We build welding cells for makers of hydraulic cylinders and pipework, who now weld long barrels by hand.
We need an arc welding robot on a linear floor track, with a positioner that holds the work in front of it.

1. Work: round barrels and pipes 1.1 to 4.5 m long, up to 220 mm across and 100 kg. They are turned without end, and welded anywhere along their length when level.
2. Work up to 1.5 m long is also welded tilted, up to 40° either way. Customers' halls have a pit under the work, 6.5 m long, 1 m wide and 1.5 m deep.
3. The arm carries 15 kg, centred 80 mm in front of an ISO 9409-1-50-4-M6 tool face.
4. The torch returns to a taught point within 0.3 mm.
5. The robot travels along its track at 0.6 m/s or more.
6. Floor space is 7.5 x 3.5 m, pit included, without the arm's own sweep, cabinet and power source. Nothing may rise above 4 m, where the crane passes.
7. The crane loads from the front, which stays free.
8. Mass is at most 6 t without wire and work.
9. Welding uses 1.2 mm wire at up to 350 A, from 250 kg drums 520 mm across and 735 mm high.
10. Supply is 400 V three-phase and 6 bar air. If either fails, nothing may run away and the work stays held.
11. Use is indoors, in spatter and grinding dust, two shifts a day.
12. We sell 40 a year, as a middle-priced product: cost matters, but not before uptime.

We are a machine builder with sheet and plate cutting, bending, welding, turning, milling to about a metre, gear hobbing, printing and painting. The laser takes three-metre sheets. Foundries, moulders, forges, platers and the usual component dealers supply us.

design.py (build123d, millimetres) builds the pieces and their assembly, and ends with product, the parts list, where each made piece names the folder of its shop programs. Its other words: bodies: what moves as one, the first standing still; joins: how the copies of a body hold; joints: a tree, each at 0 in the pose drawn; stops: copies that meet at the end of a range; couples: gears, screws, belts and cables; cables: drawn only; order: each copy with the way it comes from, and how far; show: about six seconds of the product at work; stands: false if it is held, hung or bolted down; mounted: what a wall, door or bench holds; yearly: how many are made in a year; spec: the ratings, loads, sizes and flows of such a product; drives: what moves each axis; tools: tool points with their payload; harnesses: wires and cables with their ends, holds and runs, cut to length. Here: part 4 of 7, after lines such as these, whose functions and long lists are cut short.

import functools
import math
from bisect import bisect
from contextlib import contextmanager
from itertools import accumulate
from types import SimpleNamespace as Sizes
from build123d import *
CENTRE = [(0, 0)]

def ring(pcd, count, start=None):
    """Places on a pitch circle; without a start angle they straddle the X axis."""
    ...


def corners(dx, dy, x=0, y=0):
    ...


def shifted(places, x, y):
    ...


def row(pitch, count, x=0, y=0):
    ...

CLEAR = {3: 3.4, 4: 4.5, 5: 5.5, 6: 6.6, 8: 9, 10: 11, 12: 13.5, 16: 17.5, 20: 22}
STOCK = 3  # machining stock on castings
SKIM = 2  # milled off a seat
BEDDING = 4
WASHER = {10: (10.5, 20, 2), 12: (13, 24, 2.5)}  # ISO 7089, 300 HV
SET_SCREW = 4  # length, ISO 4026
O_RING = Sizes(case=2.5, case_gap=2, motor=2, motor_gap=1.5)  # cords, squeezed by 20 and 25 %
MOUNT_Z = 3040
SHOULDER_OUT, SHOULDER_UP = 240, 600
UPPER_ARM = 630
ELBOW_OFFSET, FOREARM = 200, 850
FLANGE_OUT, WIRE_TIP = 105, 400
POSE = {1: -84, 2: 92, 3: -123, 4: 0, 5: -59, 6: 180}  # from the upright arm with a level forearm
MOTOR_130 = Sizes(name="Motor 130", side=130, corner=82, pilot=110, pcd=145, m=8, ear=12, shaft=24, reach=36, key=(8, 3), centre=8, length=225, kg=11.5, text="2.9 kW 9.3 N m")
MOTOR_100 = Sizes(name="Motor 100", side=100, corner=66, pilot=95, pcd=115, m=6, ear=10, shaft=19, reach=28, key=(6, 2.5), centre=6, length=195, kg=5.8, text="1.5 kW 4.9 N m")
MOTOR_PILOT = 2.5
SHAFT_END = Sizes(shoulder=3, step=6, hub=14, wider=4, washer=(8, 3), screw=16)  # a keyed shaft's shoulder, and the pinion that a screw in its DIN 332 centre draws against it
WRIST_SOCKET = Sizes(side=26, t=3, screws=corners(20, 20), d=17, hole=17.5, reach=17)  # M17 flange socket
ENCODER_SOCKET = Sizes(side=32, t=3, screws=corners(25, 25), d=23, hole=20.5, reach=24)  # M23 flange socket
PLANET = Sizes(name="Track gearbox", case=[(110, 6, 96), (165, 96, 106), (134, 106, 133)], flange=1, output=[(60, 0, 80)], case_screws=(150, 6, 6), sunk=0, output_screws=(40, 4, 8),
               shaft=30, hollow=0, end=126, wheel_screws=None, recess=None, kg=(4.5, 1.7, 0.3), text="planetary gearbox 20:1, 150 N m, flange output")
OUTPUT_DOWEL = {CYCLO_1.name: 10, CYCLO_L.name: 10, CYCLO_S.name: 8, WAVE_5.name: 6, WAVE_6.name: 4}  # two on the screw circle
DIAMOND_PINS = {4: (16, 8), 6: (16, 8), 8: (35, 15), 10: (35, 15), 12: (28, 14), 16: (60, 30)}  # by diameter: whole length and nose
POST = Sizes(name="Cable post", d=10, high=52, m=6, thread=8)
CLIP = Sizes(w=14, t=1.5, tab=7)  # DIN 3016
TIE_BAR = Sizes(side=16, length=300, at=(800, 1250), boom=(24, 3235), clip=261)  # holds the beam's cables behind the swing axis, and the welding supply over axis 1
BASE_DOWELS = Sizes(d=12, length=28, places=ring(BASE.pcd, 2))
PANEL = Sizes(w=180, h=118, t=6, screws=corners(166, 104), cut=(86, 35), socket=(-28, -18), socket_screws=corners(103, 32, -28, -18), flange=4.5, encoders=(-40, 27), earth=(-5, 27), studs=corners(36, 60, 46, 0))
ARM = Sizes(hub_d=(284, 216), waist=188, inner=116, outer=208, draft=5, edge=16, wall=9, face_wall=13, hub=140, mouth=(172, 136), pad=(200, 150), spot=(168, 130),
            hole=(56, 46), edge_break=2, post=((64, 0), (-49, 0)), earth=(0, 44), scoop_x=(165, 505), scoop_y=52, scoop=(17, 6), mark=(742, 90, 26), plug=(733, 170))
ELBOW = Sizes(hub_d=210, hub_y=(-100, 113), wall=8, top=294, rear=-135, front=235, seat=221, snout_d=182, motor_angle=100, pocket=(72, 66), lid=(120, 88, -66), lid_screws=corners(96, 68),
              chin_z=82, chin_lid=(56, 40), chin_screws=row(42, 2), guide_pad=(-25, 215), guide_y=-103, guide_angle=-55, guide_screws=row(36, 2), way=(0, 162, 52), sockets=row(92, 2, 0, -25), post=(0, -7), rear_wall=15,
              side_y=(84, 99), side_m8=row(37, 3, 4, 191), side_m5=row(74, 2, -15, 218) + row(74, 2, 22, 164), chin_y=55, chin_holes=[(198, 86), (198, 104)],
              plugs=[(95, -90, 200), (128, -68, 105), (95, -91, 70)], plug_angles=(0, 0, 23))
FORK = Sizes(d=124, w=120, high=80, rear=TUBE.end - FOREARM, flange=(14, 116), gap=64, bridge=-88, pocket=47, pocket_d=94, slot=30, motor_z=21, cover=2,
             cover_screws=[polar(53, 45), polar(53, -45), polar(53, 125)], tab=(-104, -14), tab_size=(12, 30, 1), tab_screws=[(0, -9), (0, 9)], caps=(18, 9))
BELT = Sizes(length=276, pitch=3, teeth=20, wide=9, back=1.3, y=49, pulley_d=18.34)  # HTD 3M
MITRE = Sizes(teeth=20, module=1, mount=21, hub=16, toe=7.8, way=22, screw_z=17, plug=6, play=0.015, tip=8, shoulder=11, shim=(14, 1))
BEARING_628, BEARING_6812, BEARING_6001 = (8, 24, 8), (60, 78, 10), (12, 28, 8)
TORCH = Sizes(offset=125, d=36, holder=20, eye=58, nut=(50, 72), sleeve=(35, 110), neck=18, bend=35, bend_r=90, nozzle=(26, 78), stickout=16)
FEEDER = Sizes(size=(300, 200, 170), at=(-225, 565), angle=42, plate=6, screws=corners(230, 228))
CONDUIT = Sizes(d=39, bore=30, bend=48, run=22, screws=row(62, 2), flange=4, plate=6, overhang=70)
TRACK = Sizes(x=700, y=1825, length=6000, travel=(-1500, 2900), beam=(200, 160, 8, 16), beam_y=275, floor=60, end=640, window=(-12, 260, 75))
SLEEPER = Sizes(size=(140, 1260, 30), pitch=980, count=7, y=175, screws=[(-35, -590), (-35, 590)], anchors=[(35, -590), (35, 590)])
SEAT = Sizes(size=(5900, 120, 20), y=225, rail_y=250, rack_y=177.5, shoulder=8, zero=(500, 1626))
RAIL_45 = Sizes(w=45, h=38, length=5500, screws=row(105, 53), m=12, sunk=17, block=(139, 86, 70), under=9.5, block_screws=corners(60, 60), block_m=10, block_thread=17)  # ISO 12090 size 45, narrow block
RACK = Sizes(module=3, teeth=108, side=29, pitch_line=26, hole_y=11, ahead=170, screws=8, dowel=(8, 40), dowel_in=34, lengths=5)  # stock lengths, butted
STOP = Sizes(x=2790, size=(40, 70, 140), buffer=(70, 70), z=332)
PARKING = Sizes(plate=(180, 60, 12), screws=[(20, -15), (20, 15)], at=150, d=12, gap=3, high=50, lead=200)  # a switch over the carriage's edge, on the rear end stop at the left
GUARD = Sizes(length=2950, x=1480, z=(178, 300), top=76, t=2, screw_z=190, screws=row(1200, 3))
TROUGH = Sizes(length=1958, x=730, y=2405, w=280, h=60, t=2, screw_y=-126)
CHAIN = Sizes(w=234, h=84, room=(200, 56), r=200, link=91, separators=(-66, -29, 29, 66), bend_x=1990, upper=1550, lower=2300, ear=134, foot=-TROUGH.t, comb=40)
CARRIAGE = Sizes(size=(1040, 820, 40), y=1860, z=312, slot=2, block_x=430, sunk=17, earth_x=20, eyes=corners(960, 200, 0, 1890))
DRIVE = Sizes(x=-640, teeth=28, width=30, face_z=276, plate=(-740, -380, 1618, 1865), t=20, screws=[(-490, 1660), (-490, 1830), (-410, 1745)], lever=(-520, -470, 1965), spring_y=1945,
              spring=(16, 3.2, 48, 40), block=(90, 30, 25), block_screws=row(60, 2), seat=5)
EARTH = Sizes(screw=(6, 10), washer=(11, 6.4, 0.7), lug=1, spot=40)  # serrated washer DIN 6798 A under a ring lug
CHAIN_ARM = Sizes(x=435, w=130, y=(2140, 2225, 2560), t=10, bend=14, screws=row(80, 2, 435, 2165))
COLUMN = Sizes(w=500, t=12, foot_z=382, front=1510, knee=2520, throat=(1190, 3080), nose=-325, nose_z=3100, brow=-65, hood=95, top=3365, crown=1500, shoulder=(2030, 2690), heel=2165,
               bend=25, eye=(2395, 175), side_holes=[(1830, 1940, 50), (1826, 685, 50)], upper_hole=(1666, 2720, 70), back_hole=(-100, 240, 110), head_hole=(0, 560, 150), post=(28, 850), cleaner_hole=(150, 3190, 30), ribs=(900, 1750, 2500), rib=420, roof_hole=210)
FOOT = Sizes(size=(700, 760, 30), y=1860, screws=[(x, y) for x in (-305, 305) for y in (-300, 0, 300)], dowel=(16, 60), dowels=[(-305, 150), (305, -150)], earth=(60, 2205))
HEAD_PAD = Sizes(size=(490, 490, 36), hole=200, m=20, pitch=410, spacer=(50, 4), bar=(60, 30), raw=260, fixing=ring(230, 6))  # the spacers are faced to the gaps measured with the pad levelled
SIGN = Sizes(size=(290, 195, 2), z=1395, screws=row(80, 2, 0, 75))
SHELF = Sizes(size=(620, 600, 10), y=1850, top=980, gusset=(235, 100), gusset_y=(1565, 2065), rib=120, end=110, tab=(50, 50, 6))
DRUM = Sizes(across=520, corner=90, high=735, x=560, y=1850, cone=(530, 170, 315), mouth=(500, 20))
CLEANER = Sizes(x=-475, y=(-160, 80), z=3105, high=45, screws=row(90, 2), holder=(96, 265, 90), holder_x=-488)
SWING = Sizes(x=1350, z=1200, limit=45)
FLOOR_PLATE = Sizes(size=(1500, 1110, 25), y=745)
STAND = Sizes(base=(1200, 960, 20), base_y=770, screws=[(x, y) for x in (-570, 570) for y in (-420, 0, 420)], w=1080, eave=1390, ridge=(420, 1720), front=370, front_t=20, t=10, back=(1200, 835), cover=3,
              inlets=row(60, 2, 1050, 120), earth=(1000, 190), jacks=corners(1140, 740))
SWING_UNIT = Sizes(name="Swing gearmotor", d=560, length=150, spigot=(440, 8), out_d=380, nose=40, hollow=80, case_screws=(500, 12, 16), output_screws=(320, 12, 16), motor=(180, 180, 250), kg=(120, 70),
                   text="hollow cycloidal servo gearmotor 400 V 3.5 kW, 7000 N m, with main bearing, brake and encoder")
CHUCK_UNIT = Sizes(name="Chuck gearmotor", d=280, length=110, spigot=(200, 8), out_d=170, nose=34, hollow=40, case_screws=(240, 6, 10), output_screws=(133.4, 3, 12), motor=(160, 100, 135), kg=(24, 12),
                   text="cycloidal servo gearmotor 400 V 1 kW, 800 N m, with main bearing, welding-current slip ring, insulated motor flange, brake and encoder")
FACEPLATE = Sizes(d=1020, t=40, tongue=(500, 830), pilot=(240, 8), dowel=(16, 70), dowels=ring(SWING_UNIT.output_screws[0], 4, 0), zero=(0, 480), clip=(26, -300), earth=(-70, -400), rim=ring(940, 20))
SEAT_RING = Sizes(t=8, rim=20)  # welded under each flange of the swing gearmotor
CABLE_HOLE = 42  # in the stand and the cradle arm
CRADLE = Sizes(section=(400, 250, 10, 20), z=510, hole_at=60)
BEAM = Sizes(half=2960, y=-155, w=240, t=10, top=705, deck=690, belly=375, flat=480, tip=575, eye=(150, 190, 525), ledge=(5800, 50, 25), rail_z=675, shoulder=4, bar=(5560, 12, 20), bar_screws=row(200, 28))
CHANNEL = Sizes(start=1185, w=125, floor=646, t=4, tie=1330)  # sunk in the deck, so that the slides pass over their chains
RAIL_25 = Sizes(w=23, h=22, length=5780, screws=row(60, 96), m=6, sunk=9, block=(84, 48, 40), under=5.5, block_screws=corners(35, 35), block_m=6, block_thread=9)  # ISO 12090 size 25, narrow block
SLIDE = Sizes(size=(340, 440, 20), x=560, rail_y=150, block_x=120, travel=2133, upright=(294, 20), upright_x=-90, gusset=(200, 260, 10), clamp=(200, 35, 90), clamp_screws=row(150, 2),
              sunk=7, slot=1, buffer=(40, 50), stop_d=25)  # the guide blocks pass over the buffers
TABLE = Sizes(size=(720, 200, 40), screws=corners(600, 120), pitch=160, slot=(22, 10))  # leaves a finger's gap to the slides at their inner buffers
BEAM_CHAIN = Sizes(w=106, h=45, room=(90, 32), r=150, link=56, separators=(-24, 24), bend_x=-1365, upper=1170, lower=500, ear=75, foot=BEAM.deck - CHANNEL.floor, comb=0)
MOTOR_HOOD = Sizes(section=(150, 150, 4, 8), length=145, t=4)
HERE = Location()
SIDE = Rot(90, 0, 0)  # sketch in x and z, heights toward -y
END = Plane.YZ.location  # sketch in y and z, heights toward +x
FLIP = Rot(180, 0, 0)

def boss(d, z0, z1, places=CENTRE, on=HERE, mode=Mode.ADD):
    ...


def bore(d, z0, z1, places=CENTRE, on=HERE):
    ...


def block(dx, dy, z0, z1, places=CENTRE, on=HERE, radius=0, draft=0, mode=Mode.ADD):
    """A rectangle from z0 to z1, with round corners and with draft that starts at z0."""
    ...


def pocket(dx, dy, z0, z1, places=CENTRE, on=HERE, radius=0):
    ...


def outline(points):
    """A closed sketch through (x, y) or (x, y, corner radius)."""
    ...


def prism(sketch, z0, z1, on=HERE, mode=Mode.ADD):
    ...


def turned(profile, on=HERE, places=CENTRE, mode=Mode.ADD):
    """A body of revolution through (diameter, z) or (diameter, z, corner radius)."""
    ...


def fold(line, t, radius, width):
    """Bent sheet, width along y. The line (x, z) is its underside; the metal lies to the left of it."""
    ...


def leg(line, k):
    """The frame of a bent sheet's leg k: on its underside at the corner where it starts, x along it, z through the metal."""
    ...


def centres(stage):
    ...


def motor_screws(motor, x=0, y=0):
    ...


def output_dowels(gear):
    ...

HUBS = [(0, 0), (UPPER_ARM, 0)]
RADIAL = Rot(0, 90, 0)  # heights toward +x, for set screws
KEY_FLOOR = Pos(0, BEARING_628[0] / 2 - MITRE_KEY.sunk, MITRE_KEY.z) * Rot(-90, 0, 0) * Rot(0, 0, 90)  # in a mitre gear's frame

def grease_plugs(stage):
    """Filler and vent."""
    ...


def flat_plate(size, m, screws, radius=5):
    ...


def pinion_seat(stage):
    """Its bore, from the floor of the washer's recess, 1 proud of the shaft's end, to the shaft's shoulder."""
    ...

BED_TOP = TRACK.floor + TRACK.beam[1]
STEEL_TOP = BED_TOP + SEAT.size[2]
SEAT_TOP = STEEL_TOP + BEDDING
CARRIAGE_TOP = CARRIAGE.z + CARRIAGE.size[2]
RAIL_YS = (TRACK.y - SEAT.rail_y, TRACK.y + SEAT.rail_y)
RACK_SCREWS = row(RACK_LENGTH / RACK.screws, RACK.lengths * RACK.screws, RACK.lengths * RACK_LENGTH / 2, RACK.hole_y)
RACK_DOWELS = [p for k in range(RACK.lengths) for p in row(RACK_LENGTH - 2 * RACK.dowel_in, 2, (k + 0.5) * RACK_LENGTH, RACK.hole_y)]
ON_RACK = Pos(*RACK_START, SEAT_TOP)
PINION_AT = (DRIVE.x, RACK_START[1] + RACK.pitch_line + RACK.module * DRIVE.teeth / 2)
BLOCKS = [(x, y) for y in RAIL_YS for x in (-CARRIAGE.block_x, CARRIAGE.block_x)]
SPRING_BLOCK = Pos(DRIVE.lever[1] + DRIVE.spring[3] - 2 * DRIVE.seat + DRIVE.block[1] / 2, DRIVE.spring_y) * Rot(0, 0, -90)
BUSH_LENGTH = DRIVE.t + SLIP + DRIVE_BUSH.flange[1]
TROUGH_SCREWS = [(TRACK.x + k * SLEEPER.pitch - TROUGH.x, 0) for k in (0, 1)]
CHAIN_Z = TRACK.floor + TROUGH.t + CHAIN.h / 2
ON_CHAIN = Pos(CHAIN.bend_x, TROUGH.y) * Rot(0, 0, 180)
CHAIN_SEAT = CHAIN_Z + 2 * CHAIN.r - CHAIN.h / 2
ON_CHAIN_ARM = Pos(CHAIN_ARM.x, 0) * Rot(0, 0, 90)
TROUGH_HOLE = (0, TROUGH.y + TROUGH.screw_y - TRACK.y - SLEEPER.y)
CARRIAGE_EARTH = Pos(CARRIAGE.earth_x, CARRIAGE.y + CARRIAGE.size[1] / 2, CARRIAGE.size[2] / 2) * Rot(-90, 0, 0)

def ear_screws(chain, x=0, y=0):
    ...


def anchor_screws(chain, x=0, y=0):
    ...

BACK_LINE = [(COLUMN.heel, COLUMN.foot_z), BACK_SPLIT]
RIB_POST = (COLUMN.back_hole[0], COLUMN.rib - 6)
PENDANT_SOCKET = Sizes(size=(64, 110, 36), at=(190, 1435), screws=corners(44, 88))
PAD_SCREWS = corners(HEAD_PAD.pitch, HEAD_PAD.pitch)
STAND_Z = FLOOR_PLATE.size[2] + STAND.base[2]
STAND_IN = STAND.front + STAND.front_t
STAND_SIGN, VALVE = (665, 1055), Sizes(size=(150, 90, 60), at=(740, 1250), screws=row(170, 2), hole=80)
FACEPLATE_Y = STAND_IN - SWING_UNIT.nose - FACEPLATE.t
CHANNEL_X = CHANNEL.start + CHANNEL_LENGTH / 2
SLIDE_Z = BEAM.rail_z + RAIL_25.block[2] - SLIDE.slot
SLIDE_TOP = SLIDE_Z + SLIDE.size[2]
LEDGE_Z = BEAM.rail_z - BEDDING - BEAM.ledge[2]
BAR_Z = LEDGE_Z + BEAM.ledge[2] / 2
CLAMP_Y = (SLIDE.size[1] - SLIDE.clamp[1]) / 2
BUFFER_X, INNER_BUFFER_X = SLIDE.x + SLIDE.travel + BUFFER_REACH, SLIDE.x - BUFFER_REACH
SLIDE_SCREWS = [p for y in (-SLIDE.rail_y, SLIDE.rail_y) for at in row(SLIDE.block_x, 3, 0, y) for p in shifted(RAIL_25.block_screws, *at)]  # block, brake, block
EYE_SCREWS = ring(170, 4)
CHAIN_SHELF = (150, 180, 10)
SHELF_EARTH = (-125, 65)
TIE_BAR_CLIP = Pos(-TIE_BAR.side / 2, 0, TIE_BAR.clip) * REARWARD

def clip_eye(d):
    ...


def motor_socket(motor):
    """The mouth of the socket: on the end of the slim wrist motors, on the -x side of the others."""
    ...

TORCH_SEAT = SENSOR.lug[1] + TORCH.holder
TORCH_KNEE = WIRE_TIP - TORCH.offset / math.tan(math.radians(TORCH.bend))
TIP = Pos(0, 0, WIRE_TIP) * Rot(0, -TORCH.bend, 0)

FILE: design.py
def make_torch_nut():
    d, length = TORCH.nut
    with BuildPart() as nut:
        turned([(0, 0), (d, 0), (d, length - 14), (d - 12, length), (0, length)], Pos(TORCH.offset, 0, TORCH_SEAT))
        bore(6, 8, length, ring(d + 2, 8), Pos(TORCH.offset, 0, TORCH_SEAT))
    return nut.part


def make_torch_neck():
    start, end = (TORCH.offset, 0, TORCH_SEAT + TORCH.nut[1]), (TIP * Pos(0, 0, -TORCH.stickout - TORCH.nozzle[1])).position
    with BuildPart() as neck:
        with BuildLine():
            FilletPolyline(start, (TORCH.offset, 0, TORCH_KNEE), end, radius=TORCH.bend_r)
        with BuildSketch(Plane(origin=start)):
            Circle(TORCH.neck / 2)
        sweep()
    return neck.part


def make_gas_nozzle():
    (d, length), z = TORCH.nozzle, -TORCH.stickout
    with BuildPart() as nozzle:
        turned([(0, z - length), (d, z - length), (d, z - 26), (d - 7, z), (d - 10, z), (d - 10, z - 20), (8, z - 20), (6, z - 2), (1.2, z - 2), (1.2, 0), (0, 0)], TIP)
    return nozzle.part


FEED_Z = FEEDER.size[2] / 2  # height of the wire above the drive's foot
FEED_PORTS = {"cold": (-80, FEED_Z - 25), "warm": (-80, FEED_Z + 25), "feeder": (-40, FEED_Z), "current": (0, FEED_Z), "gas": (40, FEED_Z), "wire": (80, FEED_Z)}


def make_wire_drive():
    dx, dy, high = FEEDER.size
    with BuildPart() as case:
        block(dx, dy, 0, high, radius=10)
        chamfer(case.edges().group_by(Axis.Z)[-1], 8)
        block(dx - 40, dy + 50, 0, 4, radius=6)
        pocket(dx - 60, dy - 60, FEED_Z - 14, high - 10)
        pocket(60, 60, high - 11, high, radius=6)
        turned([(0, dx / 2), (54, dx / 2), (54, dx / 2 + 34), (38, dx / 2 + 40), (34, dx / 2 + 90), (0, dx / 2 + 90)], END, [(0, FEED_Z)])
        boss(18, -dx / 2 - 20, -dx / 2, FEED_PORTS.values(), END)
        bore(CLEAR[6], 0, 4, FEEDER.screws)
    return case.part


def make_feed_rollers():
    with BuildPart() as rollers:  # the unit's own motor turns them; drawn at rest
        block(130, 110, FEED_Z - 14, FEED_Z - 8, radius=6)
        turned([(0, FEED_Z - 8), (10, FEED_Z - 8), (10, FEED_Z - 6), (40, FEED_Z - 6), (40, FEED_Z + 6), (0, FEED_Z + 6)], places=corners(50, 41))
    return rollers.part


def make_conduit_fitting(bent):
    c = CONDUIT
    with BuildPart() as fitting:
        block(82, c.d + 8, 0, c.flange, radius=12)
        with BuildLine() as way:
            FilletPolyline((0, 0, 0), (0, 0, c.run + c.bend), (0, c.run + c.bend, c.run + c.bend), radius=c.bend) if bent else Line((0, 0, 0), (0, 0, 2 * c.run))
        for d, mode in ((c.d + 5, Mode.ADD), (c.bore, Mode.SUBTRACT)):
            with BuildSketch():
                Circle(d / 2)
            sweep(path=way.wire(), mode=mode)
        bore(c.d, -16, 0, on=Plane(way.wire() @ 1, z_dir=way.wire() % 1).location)
        bore(CLEAR[6], 0, c.flange, c.screws)
    return fitting.part


def make_panel_socket():
    """Heavy-duty connector, size 16B."""
    with BuildPart() as socket:
        block(113, 44, 0, PANEL.flange, radius=4)
        block(93, 43, PANEL.flange, 28, radius=4)
        block(PANEL.cut[0] - 4, PANEL.cut[1] - 4, -12, 0)
        bore(CLEAR[4], 0, PANEL.flange, shifted(PANEL.socket_screws, -PANEL.socket[0], -PANEL.socket[1]))
    return socket.part


def make_wrist_socket():
    """Its wires come through the wall, and its mouth looks rearward."""
    s = WRIST_SOCKET
    with BuildPart() as socket:
        add(flat_plate((s.side, s.side, s.t), 3, s.screws, 2))
        boss(s.d, -ELBOW.rear_wall, s.reach)
    return socket.part


def make_encoder_socket():
    s = ENCODER_SOCKET
    with BuildPart() as socket:
        add(flat_plate((s.side, s.side, s.t), 3, s.screws, 2))
        boss(s.d, 0, s.reach)
        boss(s.hole - 0.5, -12, 0)
    return socket.part


def make_pendant_socket():
    dx, dy, high = PENDANT_SOCKET.size
    with BuildPart() as socket:
        block(dx, dy, 0, 6, radius=5)
        block(dx - 4, dy - 40, 6, high - 10, radius=6)
        boss(38, 6, high)
        bore(CLEAR[5], 0, 6, PENDANT_SOCKET.screws)
    return socket.part


def make_tailstock_valve():
    dx, dy, high = VALVE.size
    with BuildPart() as box:
        block(dx, dy, 0, high, radius=8)
        fillet(box.edges().group_by(Axis.Z)[-1], 4)
        block(dx + 40, 30, 0, 6, radius=6)
        turned([(0, high), (16, high), (16, high + 12), (36, high + 12), (36, high + 30, 4), (0, high + 30)])  # its knob, drawn at rest
        bore(CLEAR[5], 0, 6, VALVE.screws)
    return box.part


def make_wire_drum():
    a, b = DRUM.across / 2, DRUM.across / 2 - DRUM.corner
    with BuildPart() as drum:
        prism(outline([(a, -b), (a, b), (b, a), (-b, a), (-a, b), (-a, -b), (-b, -a), (b, -a)]), 0, DRUM.high)
        bore(300, 20, DRUM.high)
        bore(DRUM.mouth[0], DRUM.high - 2 * DRUM.mouth[1], DRUM.high)
    return drum.part


def make_drum_cone():
    (d, top, high), (mouth, deep) = DRUM.cone, DRUM.mouth
    with BuildPart() as cone:
        turned([(d - 40, -deep), (mouth - 1, -deep), (mouth - 1, 0), (d, 0), (d, 22), (d - 24, 24), (top, high), (26, high), (22, high + 70), (6, high + 70), (6, high - 4), (top - 6, high - 4), (d - 40, 26)])
    return cone.part


def make_cleaner_body():
    """Reamer and spray unit of the torch cleaner; the origin is the middle of its foot."""
    with BuildPart() as body:
        block(130, 170, 0, 50, radius=5)
        block(62, 110, 50, 200, [(-24, -25)], radius=8)
        bore(8, 0, 16, CLEANER.screws)
    return body.part


def make_wire_cutter():
    with BuildPart() as cutter:
        block(58, 120, 50, 205, [(36, -25)], radius=3)
        block(150, 44, 50, 112, [(-15, -107)], radius=3)
        pocket(46, 44, 50, 95, [(18, -112)])
        boss(20, 60, 152, [(-55, 130)], END)
        block(76, 60, 205, 240, [(27, -45)], radius=3)  # valve
        boss(12, -50, 0, [(-45, 222)], END)
    return cutter.part


BOTTLE_AT = (CLEANER.holder_x - CLEANER.x - 70, 130)


def make_bottle_holder():
    dx, high, dy = CLEANER.holder
    with BuildPart() as holder:
        block(dx, dy, 78, 78 + high, [BOTTLE_AT])
        pocket(dx - 4, dy, 80, 76 + high, shifted([BOTTLE_AT], 0, -2))
        block(26, 4, 20, 78, [(-48, 87)])
    return holder.part


def make_spray_bottle():
    with BuildPart() as bottle:
        turned([(0, 80), (84, 80), (84, 270, 14), (48, 290), (48, 322), (0, 322)], places=[BOTTLE_AT])
    return bottle.part


CLEANER_LINE = [(CLEANER.y[0], CLEANER.z + CLEANER.high), (CLEANER.y[0], CLEANER.z), (CLEANER.y[1], CLEANER.z), (CLEANER.y[1], CLEANER.z + CLEANER.high)]
CLEANER_W = -CLEANER.x - COLUMN.w / 2
CLEANER_AT = Pos(CLEANER.x + 70, sum(CLEANER.y) / 2, CLEANER.z + 4)


def make_cleaner_bracket():
    with BuildPart() as bracket:
        fold(CLEANER_LINE, 4, 5, CLEANER_W)
        bore(CLEAR[8], CLEANER.z, CLEANER.z + 4, [(sum(CLEANER.y) / 2, CLEANER_W / 2 - 70 - x) for x, _ in CLEANER.screws])
    return bracket.part

# ============================================================================ where every copy goes, in the order of assembly
# Cap screws are grade 12.9, and every screw goes in with medium-strength thread locker. "glue" is retaining compound, which also seals, or a bedding's own bond.
# Welded plates have a seam wherever they meet; the joins name those that carry them

PLACES, BODIES, JOINS, BENCHES, SCREWS = {}, {"floor": []}, [], [[]], {}
GEARS, MOTORS, MESHES, POSTS, CLIPS, CLIP_SIZES, GROMMETS, O_RINGS, EARTHS = {}, {}, {}, {}, {}, [], {}, {}, {}
UP, DOWN, FRONT, BACK, LEFT, RIGHT = (0, 0, 1), (0, 0, -1), (0, -1, 0), (0, 1, 0), (-1, 0, 0), (1, 0, 0)
STANDARDS = {"Cap": "ISO4762", "Button": "ISO7380", "Countersunk": "ISO10642"}
ACROSS = Rot(0, 0, 90)  # lays a bent sheet's section in y and z
ABOUT = Rot(0, 0, 180)


def spot(frame, x=0, y=0, z=0):
    return [round(v, 3) for v in (frame * Pos(x, y, z)).position]


def way(frame, x=0, y=0, z=1):
    return [round(v, 6) for v in ((frame * Pos(x, y, z)).position - frame.position).normalized()]


def copies(piece, body, *places):
    known = PLACES.setdefault(piece, [])
    names = [f"{piece}-{len(known) + k + 1}" for k in range(len(places))]
    known.extend(places)
    BODIES.setdefault(body, []).extend(names)
    return names


def step(names, source, travel):
    BENCHES[-1].append({"put": names, "from": list(source), "travel": travel} if BENCHES[-1] else {"put": names})


def put(piece, body, place, source=UP, travel=100, **joins):
    """Places one copy and returns its name; a keyword such as weld=[...] joins it to those copies."""
    (name,) = copies(piece, body, place)
    step([name], source, travel)
    JOINS.extend([name, other, how] for how, others in joins.items() for other in others)
    return name


def screws(m, length, body, frame, z, places, down=True, head="Cap", travel=5, singly=False):
    """Screws whose heads bear at height z of the frame; they point down its z axis, or up. Those that stand round a link go in singly."""
    piece = f"{head} screw M{m}x{length}"
    SCREWS[piece] = {"bought": f"{STANDARDS[head]} M{m}x{length}"}
    names = copies(piece, body, *[frame * Pos(x, y, z) * (HERE if down else FLIP) for x, y in places])
    for some in [[name] for name in names] if singly else [names]:
        step(some, way(frame, z=1 if down else -1), length + travel)


def dowels(d, length, body, frame, z, places, into, down=True):
    """Pins that end at height z of the frame, and are driven down its z axis, or up."""
    piece = f"Dowel {d}x{length}"
    SCREWS[piece] = {"bought": f"ISO2338 {d}x{length}"}
    names = copies(piece, body, *[frame * Pos(x, y, z) * (HERE if down else FLIP) for x, y in places])
    step(names, way(frame, z=1 if down else -1), length + 25)
    JOINS.extend([name, into, "press"] for name in names)


def diamond_pins(d, body, face, places, into):
    """Set with retaining compound in a joint face, whose z points to the mating piece. A pilot or a round dowel locates that piece, in line with the face's origin.
    A gauge holds the lands across this line while the compound cures, so the pins only clock the piece, whatever the distance of its holes."""
    length, nose = DIAMOND_PINS[d]
    names = copies(f"Diamond pin {d}x{length}", body, *[face * Pos(x, y, nose) * Rot(0, 0, math.degrees(math.atan2(y, x))) * FLIP for x, y in places])
    step(names, way(face), length)
    JOINS.extend([name, into, "glue"] for name in names)


def put_clip(key, d, body, frame):
    """A cable clip with its screw; the bundle runs along the frame's x."""
    name = put(f"Cable clip {d}", body, frame, way(frame), 20)
    screws(POST.m, 10, body, frame, 2 * CLIP.t, CENTRE, head="Button")
    CLIPS[key] = {"by": name, "at": spot(frame * clip_eye(d)), "along": way(frame, *RIGHT)}
    CLIP_SIZES.append(d)


def put_along(piece, body, place, *moves):
    """A copy that comes in round a corner; the moves lead from its place outward."""
    names = copies(piece, body, place)
    BENCHES[-1].append({"put": names, "path": [list(move) for move in moves]})
    return names[0]


def pour(piece, body, place, on):
    names = copies(piece, body, place)
    BENCHES[-1].append({"put": names, "in_place": "poured"})
    JOINS.append([names[0], on, "glue"])


def put_grommet(key, hole, inside, t, body, frame, wall):
    """The frame lies on the outer face, and its z points through the wall."""
    piece = f"Grommet {hole}x{inside}"
    GROMMETS[piece] = (hole, inside, t)
    CLIPS[key] = {"by": put(piece, body, frame, way(frame, z=-1), 30, snap=[wall]), "at": spot(frame, z=t / 2), "along": way(frame)}


def put_o_ring(outside, cord, body, frame, source):
    piece = f"O-ring {outside - 2 * cord:g}x{cord}"
    O_RINGS[piece] = {"bought": "ORING " + piece.split()[1]}
    put(piece, body, frame, source, 75)


def put_set_screw(m, body, frame, z, tip=BEARING_628[0] / 2):
    at = frame * Pos(tip + SET_SCREW, 0, z) * RADIAL
    put(f"Set screw M{m}", body, at, way(at), 8)


def put_earth_stud(key, body, frame):
    """On bare metal; its lug's wire leaves along the frame's x."""
    put("Earth lock washer", body, frame, way(frame), 10)
    stud = put("Earth stud", body, frame * Pos(0, 0, EARTH.washer[2] + EARTH.lug), way(frame), 25)
    EARTHS[key] = {"on": stud, "by": "ring M6", "at": spot(frame, z=EARTH.washer[2]), "out": way(frame, *RIGHT), "row": way(frame)}
    return frame


@contextmanager
def bench(name, source, travel):
    """What is put inside is built aside and then brought in as one."""
    BENCHES.append([])
    yield
    steps = BENCHES.pop()
    BENCHES[-1] += [{"group": name, "steps": steps}, {"put": ["@" + name], "from": list(source), "travel": travel}]


def put_motor(motor, frame, body, rotor, turn=0, source=UP, travel=100):
    names = [copies(f"{motor.name} {part}", body, frame)[0] for part in ("stator", "brake", "encoder")] + copies(f"{motor.name} rotor", rotor, frame * Rot(0, 0, turn))
    step(names, source, travel)
    return Sizes(stator=names[0], encoder=names[2], rotor=names[3], frame=frame, socket=frame * motor_socket(motor))


def put_reducer(gear, frame, output_frame, bodies, source=UP, travel=100):
    names = [copies(f"{gear.name} {part}", body, at)[0] for part, body, at in zip(("case", "output", "input"), bodies, (frame, output_frame, frame))]
    step(names, source, travel)
    return Sizes(case=names[0], output=names[1], input=names[2], frame=frame)


def put_bearing(name, frame, outer_body, inner_body, source, travel):
    names = copies(f"Bearing {name} outer ring", outer_body, frame) + copies(f"Bearing {name} inner ring", inner_body, frame)
    step(names, source, travel)
    return names


# ---- track
BED = Pos(TRACK.x, TRACK.y, 0)
sleeper_frames = [BED * Pos(x, SLEEPER.y, TRACK.floor - SLEEPER.size[2]) for x, _ in row(SLEEPER.pitch, SLEEPER.count)]
sleepers = copies("Sleeper", "floor", *sleeper_frames)
step(sleepers, UP, 0)
for side in (BED, BED * ABOUT):
    beam = put("Track beam", "floor", side * Pos(0, -TRACK.beam_y, TRACK.floor + TRACK.beam[1] / 2), weld=sleepers[1:-1])
    for s, sleeper in ((-1, sleepers[0]), (1, sleepers[-1])):
        put("Track end", "floor", Pos(s * (TRACK.length - TRACK.end) / 2, 0, 0) * PLACES["Track beam"][-1], weld=[beam, sleeper])
    seat = put("Rail seat", "floor", side * Pos(0, -SEAT.y, BED_TOP), weld=[beam])
    for x in (STOP.x, -STOP.x - STOP.size[0]):
        put("End stop", "floor", side * Pos(x, -SEAT.rail_y, STEEL_TOP) * END, weld=[seat])
step(copies("Lock nut", "floor", *[f * Pos(*p, SLEEPER.size[2]) for f in sleeper_frames for p in SLEEPER.screws]), UP, 30)
step(copies("Levelling screw", "floor", *[f * Pos(*p, 80 - f.position.Z) for f in sleeper_frames for p in SLEEPER.screws]), UP, 90)
for k, at in enumerate(PLACES["Rail seat"]):
    pour("Seat bedding", "floor", at, f"Rail seat-{k + 1}")
for k, y in enumerate(RAIL_YS):
    rail = Pos(TRACK.x, y, SEAT_TOP)
    with bench(f"track rail {k + 1}", UP, 200):
        put("Track rail", "floor", rail)
        blocks = [put("Track block", "carriage", Pos(x, y, SEAT_TOP), LEFT, 2800) for x in (CARRIAGE.block_x, -CARRIAGE.block_x)]
    covered = [(x, 0) for x, _ in RAIL_45.screws if abs(abs(TRACK.x + x) - CARRIAGE.block_x) < RAIL_45.block[0]]
    for places in ([p for p in RAIL_45.screws if p not in covered], covered):
        screws(12, 40, "floor", rail, RAIL_45.h - RAIL_45.sunk, places)
    BENCHES[-1][-1]["aside"] = {name: [CARRIAGE.block_x, 0, 0] for name in blocks}
    for s in (-1, 1):
        put("Track buffer", "floor", Pos(TRACK.x + s * STOP.x, y, STOP.z) * Rot(0, -90 * s, 0), (-s, 0, 0), 30)
put("Rack", "floor", ON_RACK)  # each length is set to the one before with a gauge rack, screwed down, then reamed and pinned
screws(8, 40, "floor", ON_RACK, RACK.side - 9, RACK_SCREWS)
dowels(*RACK.dowel, "floor", ON_RACK, 2 - RACK.dowel[1] / 2, RACK_DOWELS, "Rail seat-1")
for side, piece in ((BED, "Front guard"), (BED * ABOUT, "Rear guard")):
    for x in (-GUARD.x, GUARD.x):
        wall = side * Pos(x, -TRACK.beam_y - TRACK.beam[0] / 2, 0)
        put(piece, "floor", wall * ACROSS)
        screws(6, 10, "floor", wall * SIDE, GUARD.t, shifted(GUARD.screws, 0, GUARD.screw_z), head="Button")
for x in (TROUGH.x, TROUGH.x + 2 * SLEEPER.pitch):
    put("Chain trough", "floor", Pos(x, TROUGH.y, TRACK.floor) * ACROSS, travel=300)
    screws(6, 10, "floor", Pos(x, TROUGH.y + TROUGH.screw_y, TRACK.floor), TROUGH.t, TROUGH_SCREWS, head="Button")
FLOOR_EARTHS = {"Track": put_earth_stud("Track", "floor", sleeper_frames[0] * Pos(*TROUGH_HOLE, SLEEPER.size[2]) * ACROSS)}

# ---- carriage and its drive
with bench("carriage", UP, 150):
    put("Carriage", "carriage", Pos(0, 0, CARRIAGE.z))
    put("Chain arm", "carriage", ON_CHAIN_ARM)
    screws(10, 35, "carriage", HERE, CARRIAGE_TOP + CHAIN_ARM.t, CHAIN_ARM.screws)
screws(RAIL_45.block_m, 35, "carriage", HERE, CARRIAGE_TOP - CARRIAGE.sunk, [p for at in BLOCKS for p in shifted(RAIL_45.block_screws, *at)])
# An energy chain's lower end stays in its anchor, and its bend rolls; drawn in one piece, each chain here rides along with its upper end
put_along("Track chain", "carriage", ON_CHAIN * Pos(0, 0, CHAIN_Z), (900, 0, 0), (0, 0, 600))
screws(6, 12, "carriage", ON_CHAIN, CHAIN_SEAT + 4, ear_screws(CHAIN))
put("Track chain anchor", "floor", ON_CHAIN * Pos(0, 0, CHAIN_Z))
screws(6, 12, "floor", ON_CHAIN, TRACK.floor + 4, anchor_screws(CHAIN))
put_earth_stud("carriage", "carriage", Pos(0, 0, CARRIAGE.z) * CARRIAGE_EARTH * ABOUT)
GEARHEAD = Pos(*PINION_AT, DRIVE.face_z)
with bench("track drive", UP, 200):
    put("Drive plate", "carriage", Pos(0, 0, CARRIAGE_TOP))
    TRACK_GEAR = put_reducer(PLANET, GEARHEAD, GEARHEAD, ("carriage", "track pinion", "track rotor"), UP, 120)
    screws(6, 20, "carriage", GEARHEAD, PLANET.case[1][2], ring(*PLANET.case_screws[:2]))
    put("Track pinion", "track pinion", GEARHEAD * Pos(0, 0, 3 - DRIVE.width), DOWN)
    screws(8, 40, "track pinion", GEARHEAD, 3 - DRIVE.width, ring(*PLANET.output_screws[:2]), down=False)
    TRACK_MOTOR = put_motor(MOTOR_100, GEARHEAD * Pos(0, 0, PLANET.case[-1][2]) * ABOUT, "carriage", "track rotor", 180)
    screws(6, 20, "carriage", TRACK_MOTOR.frame, MOTOR_100.ear, motor_screws(MOTOR_100))
for piece, z in (("Drive bush", CARRIAGE_TOP), ("Washer M12", CARRIAGE_TOP + BUSH_LENGTH)):
    step(copies(piece, "carriage", *[Pos(*p, z) for p in DRIVE.screws]), UP, 30)
screws(12, 45, "carriage", HERE, CARRIAGE_TOP + BUSH_LENGTH + WASHER[12][2], DRIVE.screws)

put("Mesh spring", "carriage", Pos(DRIVE.lever[1] - DRIVE.seat, DRIVE.spring_y, CARRIAGE_TOP + DRIVE.t / 2) * END, RIGHT, 20)
put("Spring block", "carriage", SPRING_BLOCK * Pos(0, 0, CARRIAGE_TOP), RIGHT, 20)
screws(8, 40, "carriage", SPRING_BLOCK, CARRIAGE_TOP + DRIVE.block[2], DRIVE.block_screws)
ON_STOP = Pos(TRACK.x - STOP.x - STOP.size[0], RAIL_YS[1], STEEL_TOP + STOP.size[2])
put("Parking bracket", "floor", ON_STOP)
screws(6, 20, "floor", ON_STOP, PARKING.plate[2], PARKING.screws)
put("Parking switch", "floor", ON_STOP * Pos(PARKING.at, 0, 0))

# ---- positioner
STATION = Pos(SWING.x, 0, 0)
put("Floor plate", "floor", STATION * Pos(0, FLOOR_PLATE.y, 0))
STAND_WALL = STATION * Pos(-STAND.w / 2, 0, 0) * END
with bench("stand", FRONT, 1200):
    base = put("Stand base", "floor", STATION * Pos(0, STAND.base_y, FLOOR_PLATE.size[2]))
    face = put("Stand front", "floor", STATION * Pos(0, STAND_IN, 0) * SIDE, weld=[base])
    seat = put("Stand ring", "floor", STATION * Pos(0, STAND_IN + SEAT_RING.t, SWING.z) * SIDE, BACK, weld=[face])
    walls = [put("Stand side", "floor", STAND_WALL * Pos(0, 0, x), BACK, 900, weld=[base, face]) for x in (0, STAND.w - STAND.t)]
    POSTS["stand"] = put("Tie bar", "floor", STAND_WALL * Pos(*TIE_BAR.at, STAND.t), weld=walls[:1])
    put("Stand roof", "floor", STATION * Pos(0, (STAND_IN + STAND.back[1]) / 2, 0), weld=[face, *walls])
    pour("Stand bedding", "floor", PLACES["Stand ring"][0], seat)
screws(20, 40, "floor", STATION * Pos(0, STAND.base_y, 0), STAND_Z, STAND.screws)
for piece, z, travel in (("Lock nut", STAND_Z, 30), ("Levelling screw", FLOOR_PLATE.size[2] + 80, 90)):
    step(copies(piece, "floor", *[STATION * Pos(x, STAND.base_y + y, z) for x, y in STAND.jacks]), UP, travel)
ON_SWING = STATION * Pos(0, STAND_IN + SEAT_RING.t + BEDDING, SWING.z) * Rot(-90, 0, 0) * Rot(0, 0, 90)
swing_unit = copies("Swing gearmotor case", "floor", ON_SWING) + copies("Swing gearmotor output", "beam", ON_SWING)
BENCHES[-1].append({"put": swing_unit, "path": [[0, 120, 0], [130, 0, 0], [0, 800, 0]]})  # round the tie bar
screws(16, 55, "floor", ON_SWING, -BEDDING - SEAT_RING.t - STAND.front_t, ring(*SWING_UNIT.case_screws[:2]), down=False)
put("Sign plate", "floor", STAND_WALL * Pos(*STAND_SIGN) * FLIP * ABOUT, LEFT)
screws(4, 8, "floor", STAND_WALL * Pos(*STAND_SIGN) * FLIP * ABOUT, SIGN.size[2], SIGN.screws, head="Button")
for key, inside, at in zip(("stand inlet", "beam inlet"), (18, 36), STAND.inlets):
    put_grommet(key, CABLE_HOLE, inside, STAND.t, "floor", STAND_WALL * Pos(*at), walls[0])
FLOOR_EARTHS["Stand"] = put_earth_stud("Stand", "floor", STAND_WALL * Pos(*STAND.earth) * FLIP)
put("Tailstock valve", "floor", STAND_WALL * Pos(*VALVE.at) * FLIP, LEFT)
screws(5, 16, "floor", STAND_WALL * Pos(*VALVE.at) * FLIP, 6, VALVE.screws)
ON_BEAM = STATION * Pos(0, BEAM.y, 0)
ENDS = (ON_BEAM, ON_BEAM * ABOUT)
with bench("beam", FRONT, 900):
    bellies = [put("Beam belly", "beam", end) for end in ENDS]
    JOINS.append([*bellies, "weld"])
    webs = []
    for end, belly in zip(ENDS, bellies):
        rib = put("Beam rib", "beam", end * Pos(BEAM.flat - 3 * BEAM.t, 0, 0) * END, weld=[belly])
        pair = [put("Beam side", "beam", end * Pos(0, y, 0) * SIDE, travel=400, weld=[belly, rib]) for y in (BEAM.t - BEAM.w / 2, BEAM.w / 2)]
        tip = put("Beam end", "beam", end * Pos(BEAM.half - BEAM.t, 0, 0) * END, travel=150, weld=pair)
        channel = put("Beam channel", "beam", end * Pos(CHANNEL_X, 0, 0) * ACROSS, weld=[tip])
        put("Beam deck", "beam", end * Pos(0, 0, BEAM.deck - BEAM.t), weld=[*pair, channel])
        webs.append(pair)
    for end, pair in zip(ENDS, ([webs[0][0], webs[1][1]], [webs[0][1], webs[1][0]])):
        JOINS.append([*pair, "weld"])
        put("Rail ledge", "beam", end * Pos(0, -(BEAM.w + BEAM.ledge[1]) / 2, LEDGE_Z), way(end, 0, -1, 0), weld=pair)
    cradle = put("Cradle arm", "beam", STATION * Pos(0, FACEPLATE_Y, CRADLE.z) * SIDE, BACK, weld=pair)
    ON_FACEPLATE = STATION * Pos(0, FACEPLATE_Y + FACEPLATE.t, SWING.z) * SIDE
    faceplate = put("Faceplate", "beam", ON_FACEPLATE, BACK, weld=[cradle])
    seat = put("Faceplate ring", "beam", ON_FACEPLATE * Pos(0, 0, -SEAT_RING.t), BACK, weld=[faceplate])
    pour("Faceplate bedding", "beam", PLACES["Faceplate ring"][0], seat)
    for k, at in enumerate(PLACES["Rail ledge"]):
        pour("Ledge bedding", "beam", at * Pos(0, 0, BEAM.ledge[2]), f"Rail ledge-{k + 1}")
screws(16, 80, "beam", ON_FACEPLATE, FACEPLATE.t, ring(*SWING_UNIT.output_screws[:2]))
dowels(*FACEPLATE.dowel, "beam", ON_FACEPLATE, FACEPLATE.t - FACEPLATE.dowel[1], FACEPLATE.dowels, faceplate)
put_grommet("cradle", CABLE_HOLE, 36, CRADLE.section[2], "beam", STATION * Pos(0, FACEPLATE_Y - CRADLE.hole_at, CRADLE.z + CRADLE.section[1] / 2) * FLIP, cradle)
put_clip("faceplate", 35, "beam", ON_FACEPLATE * Pos(*FACEPLATE.clip, FACEPLATE.t) * Rot(0, 0, -90))
put_earth_stud("beam", "beam", ON_FACEPLATE * Pos(*FACEPLATE.earth, FACEPLATE.t))
ON_BAR = ON_BEAM * Pos(0, -BEAM.w / 2 - BEAM.ledge[1], BAR_Z) * SIDE
put("Clamp bar", "beam", ON_BAR, FRONT)
screws(5, 20, "beam", ON_BAR, BEAM.bar[1], BEAM.bar_screws, head="Countersunk")
put("Beam table", "beam", ON_BEAM * Pos(0, 0, BEAM.deck))
screws(8, 40, "beam", ON_BEAM, BEAM.deck + TABLE.size[2] - 10, TABLE.screws)
SLIDES = {"left slide": ENDS[0] * Pos(-SLIDE.x, 0, 0), "right slide": ENDS[1] * Pos(-SLIDE.x, 0, 0)}
for k, y in enumerate((-SLIDE.rail_y, SLIDE.rail_y)):
    rail = ON_BEAM * Pos(0, y, BEAM.rail_z)
    put("Beam rail", "beam", rail)
    screws(6, 35, "beam", rail, RAIL_25.h - RAIL_25.sunk, RAIL_25.screws)
    for body, s in zip(SLIDES, (-1, 1)):
        for piece, (x, _) in zip(("Beam block", "Rail brake", "Beam block"), row(SLIDE.block_x, 3, SLIDE.x)):
            put(piece, body, rail * (HERE if s < 0 else ABOUT) * Pos(-x, 0, 0), (s, 0, 0), 2600)
for side, places in zip(ENDS, ((-BUFFER_X, BUFFER_X), (-BUFFER_X, BUFFER_X, INNER_BUFFER_X, -INNER_BUFFER_X))):  # the inner buffers stand on the rear ledge
    for x in places:
        at = side * Pos(x, -BEAM.w / 2 - BEAM.ledge[1], BAR_Z) * SIDE
        core = put("Slide stop", "beam", at, way(at))
        screws(12, 70, "beam", at, SLIDE.buffer[1], CENTRE)
        put("Slide buffer", "beam", at, way(at), glue=[core])
SHELF_Z = CHANNEL.floor + 2 * BEAM_CHAIN.r
for (body, slide), s in zip(SLIDES.items(), (-1, 1)):
    with bench(body, UP, 60):
        plate = put("Slide plate", body, slide * Pos(0, 0, SLIDE_Z))
        upright = put("Upright", body, slide * Pos(SLIDE.upright_x, 0, SLIDE_TOP) * END, weld=[plate])
        for y in (SLIDE.gusset[2] - 90, 90):
            put("Upright gusset", body, slide * Pos(SLIDE.upright_x + SLIDE.upright[1], y, SLIDE_TOP) * SIDE, way(slide, 1, 0, 1), weld=[plate, upright])
        put("Chain shelf", body, slide * Pos(0, 0, SHELF_Z - CHAIN_SHELF[2]), (s, 0, 0), weld=[upright])
    screws(6, 20, body, slide, SLIDE_TOP - SLIDE.sunk, SLIDE_SCREWS)
    for y, source in ((-CLAMP_Y, FRONT), (CLAMP_Y, BACK)):  # both blocks meet the end stops; the front one carries the plunger
        clamp = ON_BEAM * Pos(s * SLIDE.x, y, SLIDE_Z)
        put("Clamp block", body, clamp, source)
        screws(8, 35, body, clamp, SLIDE.size[2], SLIDE.clamp_screws)
    plunger = ON_BAR * Pos(s * SLIDE.x, 0, BEAM.bar[1])
    step(copies("Index plunger", body, plunger) + copies("Clamp knob", body + " knob", plunger), FRONT, 60)
    chain = slide * Pos(BEAM_CHAIN.bend_x, 0, CHANNEL.floor + BEAM_CHAIN.h / 2)
    put("Beam chain", body, chain, travel=60)
    put("Beam chain anchor", "beam", chain, travel=60)
    screws(6, 12, "beam", slide, BEAM.deck + 4, anchor_screws(BEAM_CHAIN, BEAM_CHAIN.bend_x))
    screws(6, 12, body, slide, SHELF_Z + 4, ear_screws(BEAM_CHAIN, BEAM_CHAIN.bend_x))
    put_earth_stud(body, body, slide * Pos(*SHELF_EARTH, SHELF_Z) * ACROSS)
ON_HEADSTOCK, ON_TAILSTOCK = (slide * Pos(SLIDE.upright_x + SKIM, 0, SWING.z) * Rot(0, -90, 0) for slide in SLIDES.values())
step(copies("Chuck gearmotor case", "left slide", ON_HEADSTOCK) + copies("Chuck gearmotor output", "chuck", ON_HEADSTOCK), LEFT, 60)
screws(10, 35, "left slide", ON_HEADSTOCK, SKIM - SLIDE.upright[1], ring(*CHUCK_UNIT.case_screws[:2]), down=False)
ON_HOOD = ON_HEADSTOCK * Pos(CHUCK_UNIT.motor[0], 0, CHUCK_UNIT.length)
with bench("motor hood", LEFT, 220):
    hood = put("Motor hood", "left slide", ON_HOOD)
    put("Hood end", "left slide", ON_HOOD * Pos(0, 0, MOTOR_HOOD.length), LEFT, weld=[hood])
for side in (ON_HOOD, ON_HOOD * ABOUT):
    screws(5, 10, "left slide", side * SIDE, MOTOR_HOOD.section[0] / 2, [(0, 15)], head="Button")
ON_CHUCK = ON_HEADSTOCK * Pos(0, 0, -CHUCK_UNIT.nose) * FLIP
put("Chuck", "chuck", ON_CHUCK, RIGHT)
screws(12, 40, "chuck", ON_CHUCK, 20, ring(*CHUCK_UNIT.output_screws[:2]))
tailstock = [copies(piece, body, ON_TAILSTOCK)[0] for piece, body in (("Tailstock", "right slide"), ("Tailstock quill", "quill"), ("Live centre", "centre"))]
step(tailstock, RIGHT, 260)
screws(10, 35, "right slide", ON_TAILSTOCK, SKIM - SLIDE.upright[1], ring(*CHUCK_UNIT.case_screws[:2]), down=False, singly=True)
ON_EYE = ON_BEAM * Pos(0, -BEAM.w / 2, BEAM.eye[2]) * SIDE
put("Beam lid", "beam", ON_EYE, FRONT)
screws(5, 10, "beam", ON_EYE, 2, EYE_SCREWS, head="Button")

# ---- column: MAG welded lying on its left side, and lowered on a round and a diamond pin
dowels(*FOOT.dowel, "carriage", Pos(0, FOOT.y, 0), COLUMN.foot_z - FOOT.dowel[1], FOOT.dowels[:1], "Carriage-1")
diamond_pins(FOOT.dowel[0], "carriage", Pos(0, FOOT.y, CARRIAGE_TOP), FOOT.dowels[1:], "Carriage-1")
with bench("column", UP, 300):
    half = COLUMN.w / 2
    low = put("Column side", "carriage", Pos(-half, 0, 0) * END)
    high = put("Boom side", "carriage", Pos(-half, 0, 0) * END, weld=[low])
    front = put("Column front", "carriage", Pos(0, COLUMN.front + COLUMN.t, 0) * SIDE, FRONT, weld=[low])
    for z in COLUMN.ribs:
        put("Column rib", "carriage", Pos(0, COLUMN.front + COLUMN.t, z), RIGHT, 500, weld=[low, front])
    back = put("Column back", "carriage", ACROSS * leg(BACK_LINE, 0), BACK, weld=[low])
    throat = put("Column throat", "carriage", ACROSS, RIGHT, 500, weld=[high, front])
    for y, _ in row(HEAD_PAD.pitch, 2):
        put("Pad bar", "carriage", Pos(0, y, COLUMN.throat[1] + COLUMN.t), RIGHT, 500, weld=[high, throat])
    put("Tie bar", "carriage", Pos(COLUMN.t - half, *TIE_BAR.boom) * END, RIGHT, weld=[high])
    roof = put("Column roof", "carriage", ACROSS, RIGHT, 500, weld=[high, back])
    low_2 = put("Column side", "carriage", Pos(half - COLUMN.t, 0, 0) * END, RIGHT, weld=[front, back])
    put("Boom side", "carriage", Pos(half - COLUMN.t, 0, 0) * END, RIGHT, weld=[low_2, throat, roof])
    put("Column foot", "carriage", Pos(0, FOOT.y, CARRIAGE_TOP), DOWN, weld=[low, low_2, front, back])
    shelf_z = SHELF.top - SHELF.size[2]
    gussets = [put("Shelf gusset", "carriage", Pos(half, y, shelf_z) * SIDE, RIGHT, weld=[low_2]) for y in SHELF.gusset_y]
    put("Shelf rib", "carriage", Pos(DRUM.x, 0, shelf_z) * END, travel=150, weld=gussets)
    put("Shelf end", "carriage", Pos(half + SHELF.size[0] - SHELF.size[2], SHELF.y, shelf_z) * END, RIGHT, weld=gussets)
    shelf = put("Drum shelf", "carriage", Pos(half, SHELF.y, shelf_z), weld=[low_2, *gussets])
    for a, x in ((0, -120), (0, 120), (90, 0), (180, -120), (180, 120), (270, 0)):
        put("Drum tab", "carriage", Pos(DRUM.x, DRUM.y, SHELF.top) * Rot(0, 0, a) * Pos(x, -DRUM.across / 2 - 1, 0) * SIDE, weld=[shelf])
    put("Cleaner bracket", "carriage", Pos(CLEANER.x + CLEANER_W / 2, 0, 0) * ACROSS, LEFT, weld=[high])
screws(20, 60, "carriage", Pos(0, FOOT.y, 0), COLUMN.foot_z, FOOT.screws)
put_earth_stud("column", "carriage", Pos(*FOOT.earth, COLUMN.foot_z) * ABOUT)
ON_PAD = Pos(0, 0, MOUNT_Z) * Rot(0, 0, -90)
with bench("head pad", DOWN, 100):
    put("Head pad", "carriage", ON_PAD)
    dowels(BASE_DOWELS.d, BASE_DOWELS.length, "carriage", ON_PAD, BASE_DOWELS.length / 2, BASE_DOWELS.places[:1], "Head pad-1", down=False)
    diamond_pins(BASE_DOWELS.d, "carriage", ON_PAD * FLIP * ABOUT, BASE_DOWELS.places[1:], "Head pad-1")
    step(copies("Pad spacer", "carriage", *[ON_PAD * Pos(*p, HEAD_PAD.size[2]) for p in PAD_SCREWS]), UP, 10)
step(copies("Pad bolt", "carriage", *[ON_PAD * Pos(*p) * FLIP for p in PAD_SCREWS]), DOWN, 90)
COLUMN_FACE = Pos(0, COLUMN.front, 0) * SIDE
put("Sign plate", "carriage", COLUMN_FACE * Pos(0, SIGN.z), FRONT)
screws(4, 8, "carriage", COLUMN_FACE * Pos(0, SIGN.z), SIGN.size[2], SIGN.screws, head="Button")
put("Pendant socket", "carriage", COLUMN_FACE * Pos(*PENDANT_SOCKET.at), FRONT)
screws(5, 16, "carriage", COLUMN_FACE * Pos(*PENDANT_SOCKET.at), 6, PENDANT_SOCKET.screws)
through_back, through_roof = [(0, 0, 90), (-RIB_POST[0], 0, 0), (0, 350, 0)], [(0, 0, 30), (-RIB_POST[0], -36, 0), (0, 0, 400)]
for k, (rib, moves) in enumerate(zip(PLACES["Column rib"], (through_back, through_back, through_roof))):
    POSTS[f"rib {k + 1}"] = put_along("Cable post", "carriage", rib * Pos(*RIB_POST, COLUMN.t), *moves)
put_clip("boom", 42, "carriage", Pos(*COLUMN.post, COLUMN.throat[1] + COLUMN.t) * Rot(0, 0, -90))
put_clip("axis 1", 29, "carriage", PLACES["Tie bar"][1] * TIE_BAR_CLIP)
put_grommet("side", COLUMN.side_holes[1][2], 10, COLUMN.t, "carriage", Pos(-half, *COLUMN.side_holes[1][:2]) * END, low)
put_grommet("cleaner", COLUMN.cleaner_hole[2], 18, COLUMN.t, "carriage", Pos(-half, *COLUMN.cleaner_hole[:2]) * END, high)
for key, (x, along, d), on, wall in (("back", COLUMN.back_hole, leg(BACK_LINE, 0), back), ("head", COLUMN.head_hole, Pos(0, 0, COLUMN.throat[1]), throat)):
    put_grommet(key, d, d - 8, COLUMN.t, "carriage", ACROSS * on * Pos(along, -x), wall)
step([name for piece in ("Cleaner body", "Wire cutter", "Bottle holder", "Spray bottle") for name in copies(piece, "carriage", CLEANER_AT)], UP, 300)
screws(8, 16, "carriage", CLEANER_AT, -4, CLEANER.screws, down=False)

ON_BASE = Pos(0, 0, MOUNT_Z) * FLIP * Rot(0, 0, 90)
ON_TURRET = ON_BASE * Rot(0, 0, POSE[1])
ON_SHOULDER = ON_TURRET * Pos(SHOULDER_OUT, 0, SHOULDER_UP) * Rot(0, POSE[2] - 90, 0)
ON_ARM = ON_SHOULDER * Rot(-90, 0, 0)
ON_ELBOW = ON_SHOULDER * Pos(UPPER_ARM, 0, 0) * Rot(0, 90 + POSE[3], 0)
ON_TUBE = ON_ELBOW * Pos(0, 0, ELBOW_OFFSET) * Rot(POSE[4], 0, 0)
ON_FORK = ON_TUBE * Pos(FOREARM, 0, 0)
ON_HEAD = ON_FORK * Rot(0, POSE[5], 0)
ON_FLANGE = ON_HEAD * Pos(FLANGE_OUT, 0, 0) * Rot(0, 90, 0) * Rot(0, 0, 180 + POSE[6])


def case_seal(gear, frame, body):
    spigot_d, _, length = gear.case[1]
    put_o_ring(spigot_d, O_RING.case, body, frame * Pos(0, 0, length + O_RING.case_gap / 2), way(frame, z=-1))


def put_mitre_gear(body, frame):
    """Keyed, and not bonded. Its shims are picked from the measured depth of its seat and the mounting distance that is marked on it.
    A motor or gear 6 comes out by its screws, so that a shim can be changed until the pair has 0.04 to 0.1 of backlash."""
    put("Mitre shim", body, frame * Pos(0, 0, MITRE.mount), way(frame, z=-1), 20)
    if "shaft" in body:  # the bought shafts come with theirs
        put("Mitre key", body, frame * KEY_FLOOR, way(frame * KEY_FLOOR), 10)
    name = put("Mitre gear", body, frame, way(frame, z=-1), 20)
    put_set_screw(3, body, frame, MITRE.screw_z)
    return name


def put_pulley(body, frame, shaft):
    name = put("Pulley", body, frame, way(frame), 20, glue=[shaft])
    put_set_screw(3, body, frame, BELT.wide / 2)
    return name


def cycloidal_axis(n, stage, frame, output_frame, housing, housing_body, link_body):
    """Reducer with its wheel, cable tube, seal, and motor with its pinion."""
    gear, motor, inward, outward = stage.gear, stage.motor, way(frame), way(frame, z=-1)
    case_seal(gear, frame, housing_body)
    with bench(f"reducer {n}", outward, 130):
        GEARS[n] = put_reducer(gear, frame, output_frame, (housing_body, link_body, f"input {n}"))
        wheel_name = put(f"{stage.name} wheel", f"input {n}", frame * Pos(0, 0, stage.z), inward, 20)
        screws(gear.wheel_screws[2], 20, f"input {n}", frame, stage.z + stage.width, ring(*gear.wheel_screws[:2]))
    m = gear.case_screws[2]
    screws(m, 50 if m == 10 else 35, housing_body, frame, gear.case[0][1] + gear.sunk, ring(*gear.case_screws[:2]), down=False)
    put(f"{stage.name} cable tube", link_body, output_frame, outward, 140, glue=[GEARS[n].output])
    put(f"{stage.name} lip seal", housing_body, frame * Pos(0, 0, stage.deck - stage.seal[1]), inward, 20, press=[housing])
    put_o_ring(motor.pilot, O_RING.motor, housing_body, frame * Pos(centres(stage), 0, stage.deck - MOTOR_PILOT - O_RING.motor_gap / 2), inward)
    with bench(f"motor {n}", inward, 420 if n == 1 else 160):
        turn = 180 + 180 / stage.pinion
        MOTORS[n] = put_motor(motor, frame * Pos(centres(stage), 0, stage.deck), housing_body, f"rotor {n}", turn)
        size, at = "Large" if motor is MOTOR_130 else "Elbow", frame * Pos(centres(stage), 0, stage.z - 1) * Rot(0, 0, turn)
        MESHES[n] = [put(f"{size} pinion", f"rotor {n}", at, outward, motor.reach + 5, glue=[MOTORS[n].rotor]), wheel_name]
        recess = at * Pos(0, 0, pinion_seat(stage)[0]) * FLIP
        put(f"{size} end washer", f"rotor {n}", recess, outward, 15)
        screws(motor.centre, SHAFT_END.screw, f"rotor {n}", recess, SHAFT_END.washer[1], CENTRE, head="Button", travel=12)
    screws(motor.m, 25 if motor.m == 8 else 20, housing_body, MOTORS[n].frame, motor.ear, motor_screws(motor))
    step(copies("Grease plug", housing_body, *[frame * Pos(*p, stage.deck + STOCK) for p in grease_plugs(stage)]), inward, 15)
    POSTS[n] = put(stage.pillar.name, housing_body, frame * Pos(-stage.post, 0, stage.deck) * Rot(0, 0, 30), inward, 15)


def output_pins(gear, body, face, into):
    """The pilot centres a reducer's output, two diamond pins clock it."""
    diamond_pins(OUTPUT_DOWEL[gear.name], body, face, output_dowels(gear), into)


def hub_fastening(k, gear, length):
    """The screws carry the torque by friction; hardened washers spread their load on the casting."""
    hub, (pcd, count, m) = ON_ARM * Pos(*HUBS[k], ARM.hub), gear.output_screws
    step(copies(f"Washer M{m}", "upper arm", *[hub * Pos(*p) for p in ring(pcd, count)]), way(hub), 10)
    screws(m, length, "upper arm", hub, WASHER[m][2], ring(pcd, count))


def cross_shaft(name, frame, housing, housing_body, turn):
    """A cross shaft with mitre gear, two bearings and pulley; the frame's origin is the apex of the gear."""
    outward, spun = way(frame), frame * Rot(0, 0, turn)
    with bench(name, outward, 60):
        shaft = put("Cross shaft", name, spun)
        gear = put_mitre_gear(name, spun)
        for k in (2, 1):
            outer, inner = put_bearing("628", frame * Pos(0, 0, FORK.pocket - k * BEARING_628[2]), housing_body, name, outward, 35)
            JOINS.extend([[inner, shaft, "press"], [outer, housing, "glue"]])
        pulley = put_pulley(name, spun * Pos(0, 0, BELT.y), shaft)
    return Sizes(gear=gear, pulley=pulley, frame=frame)
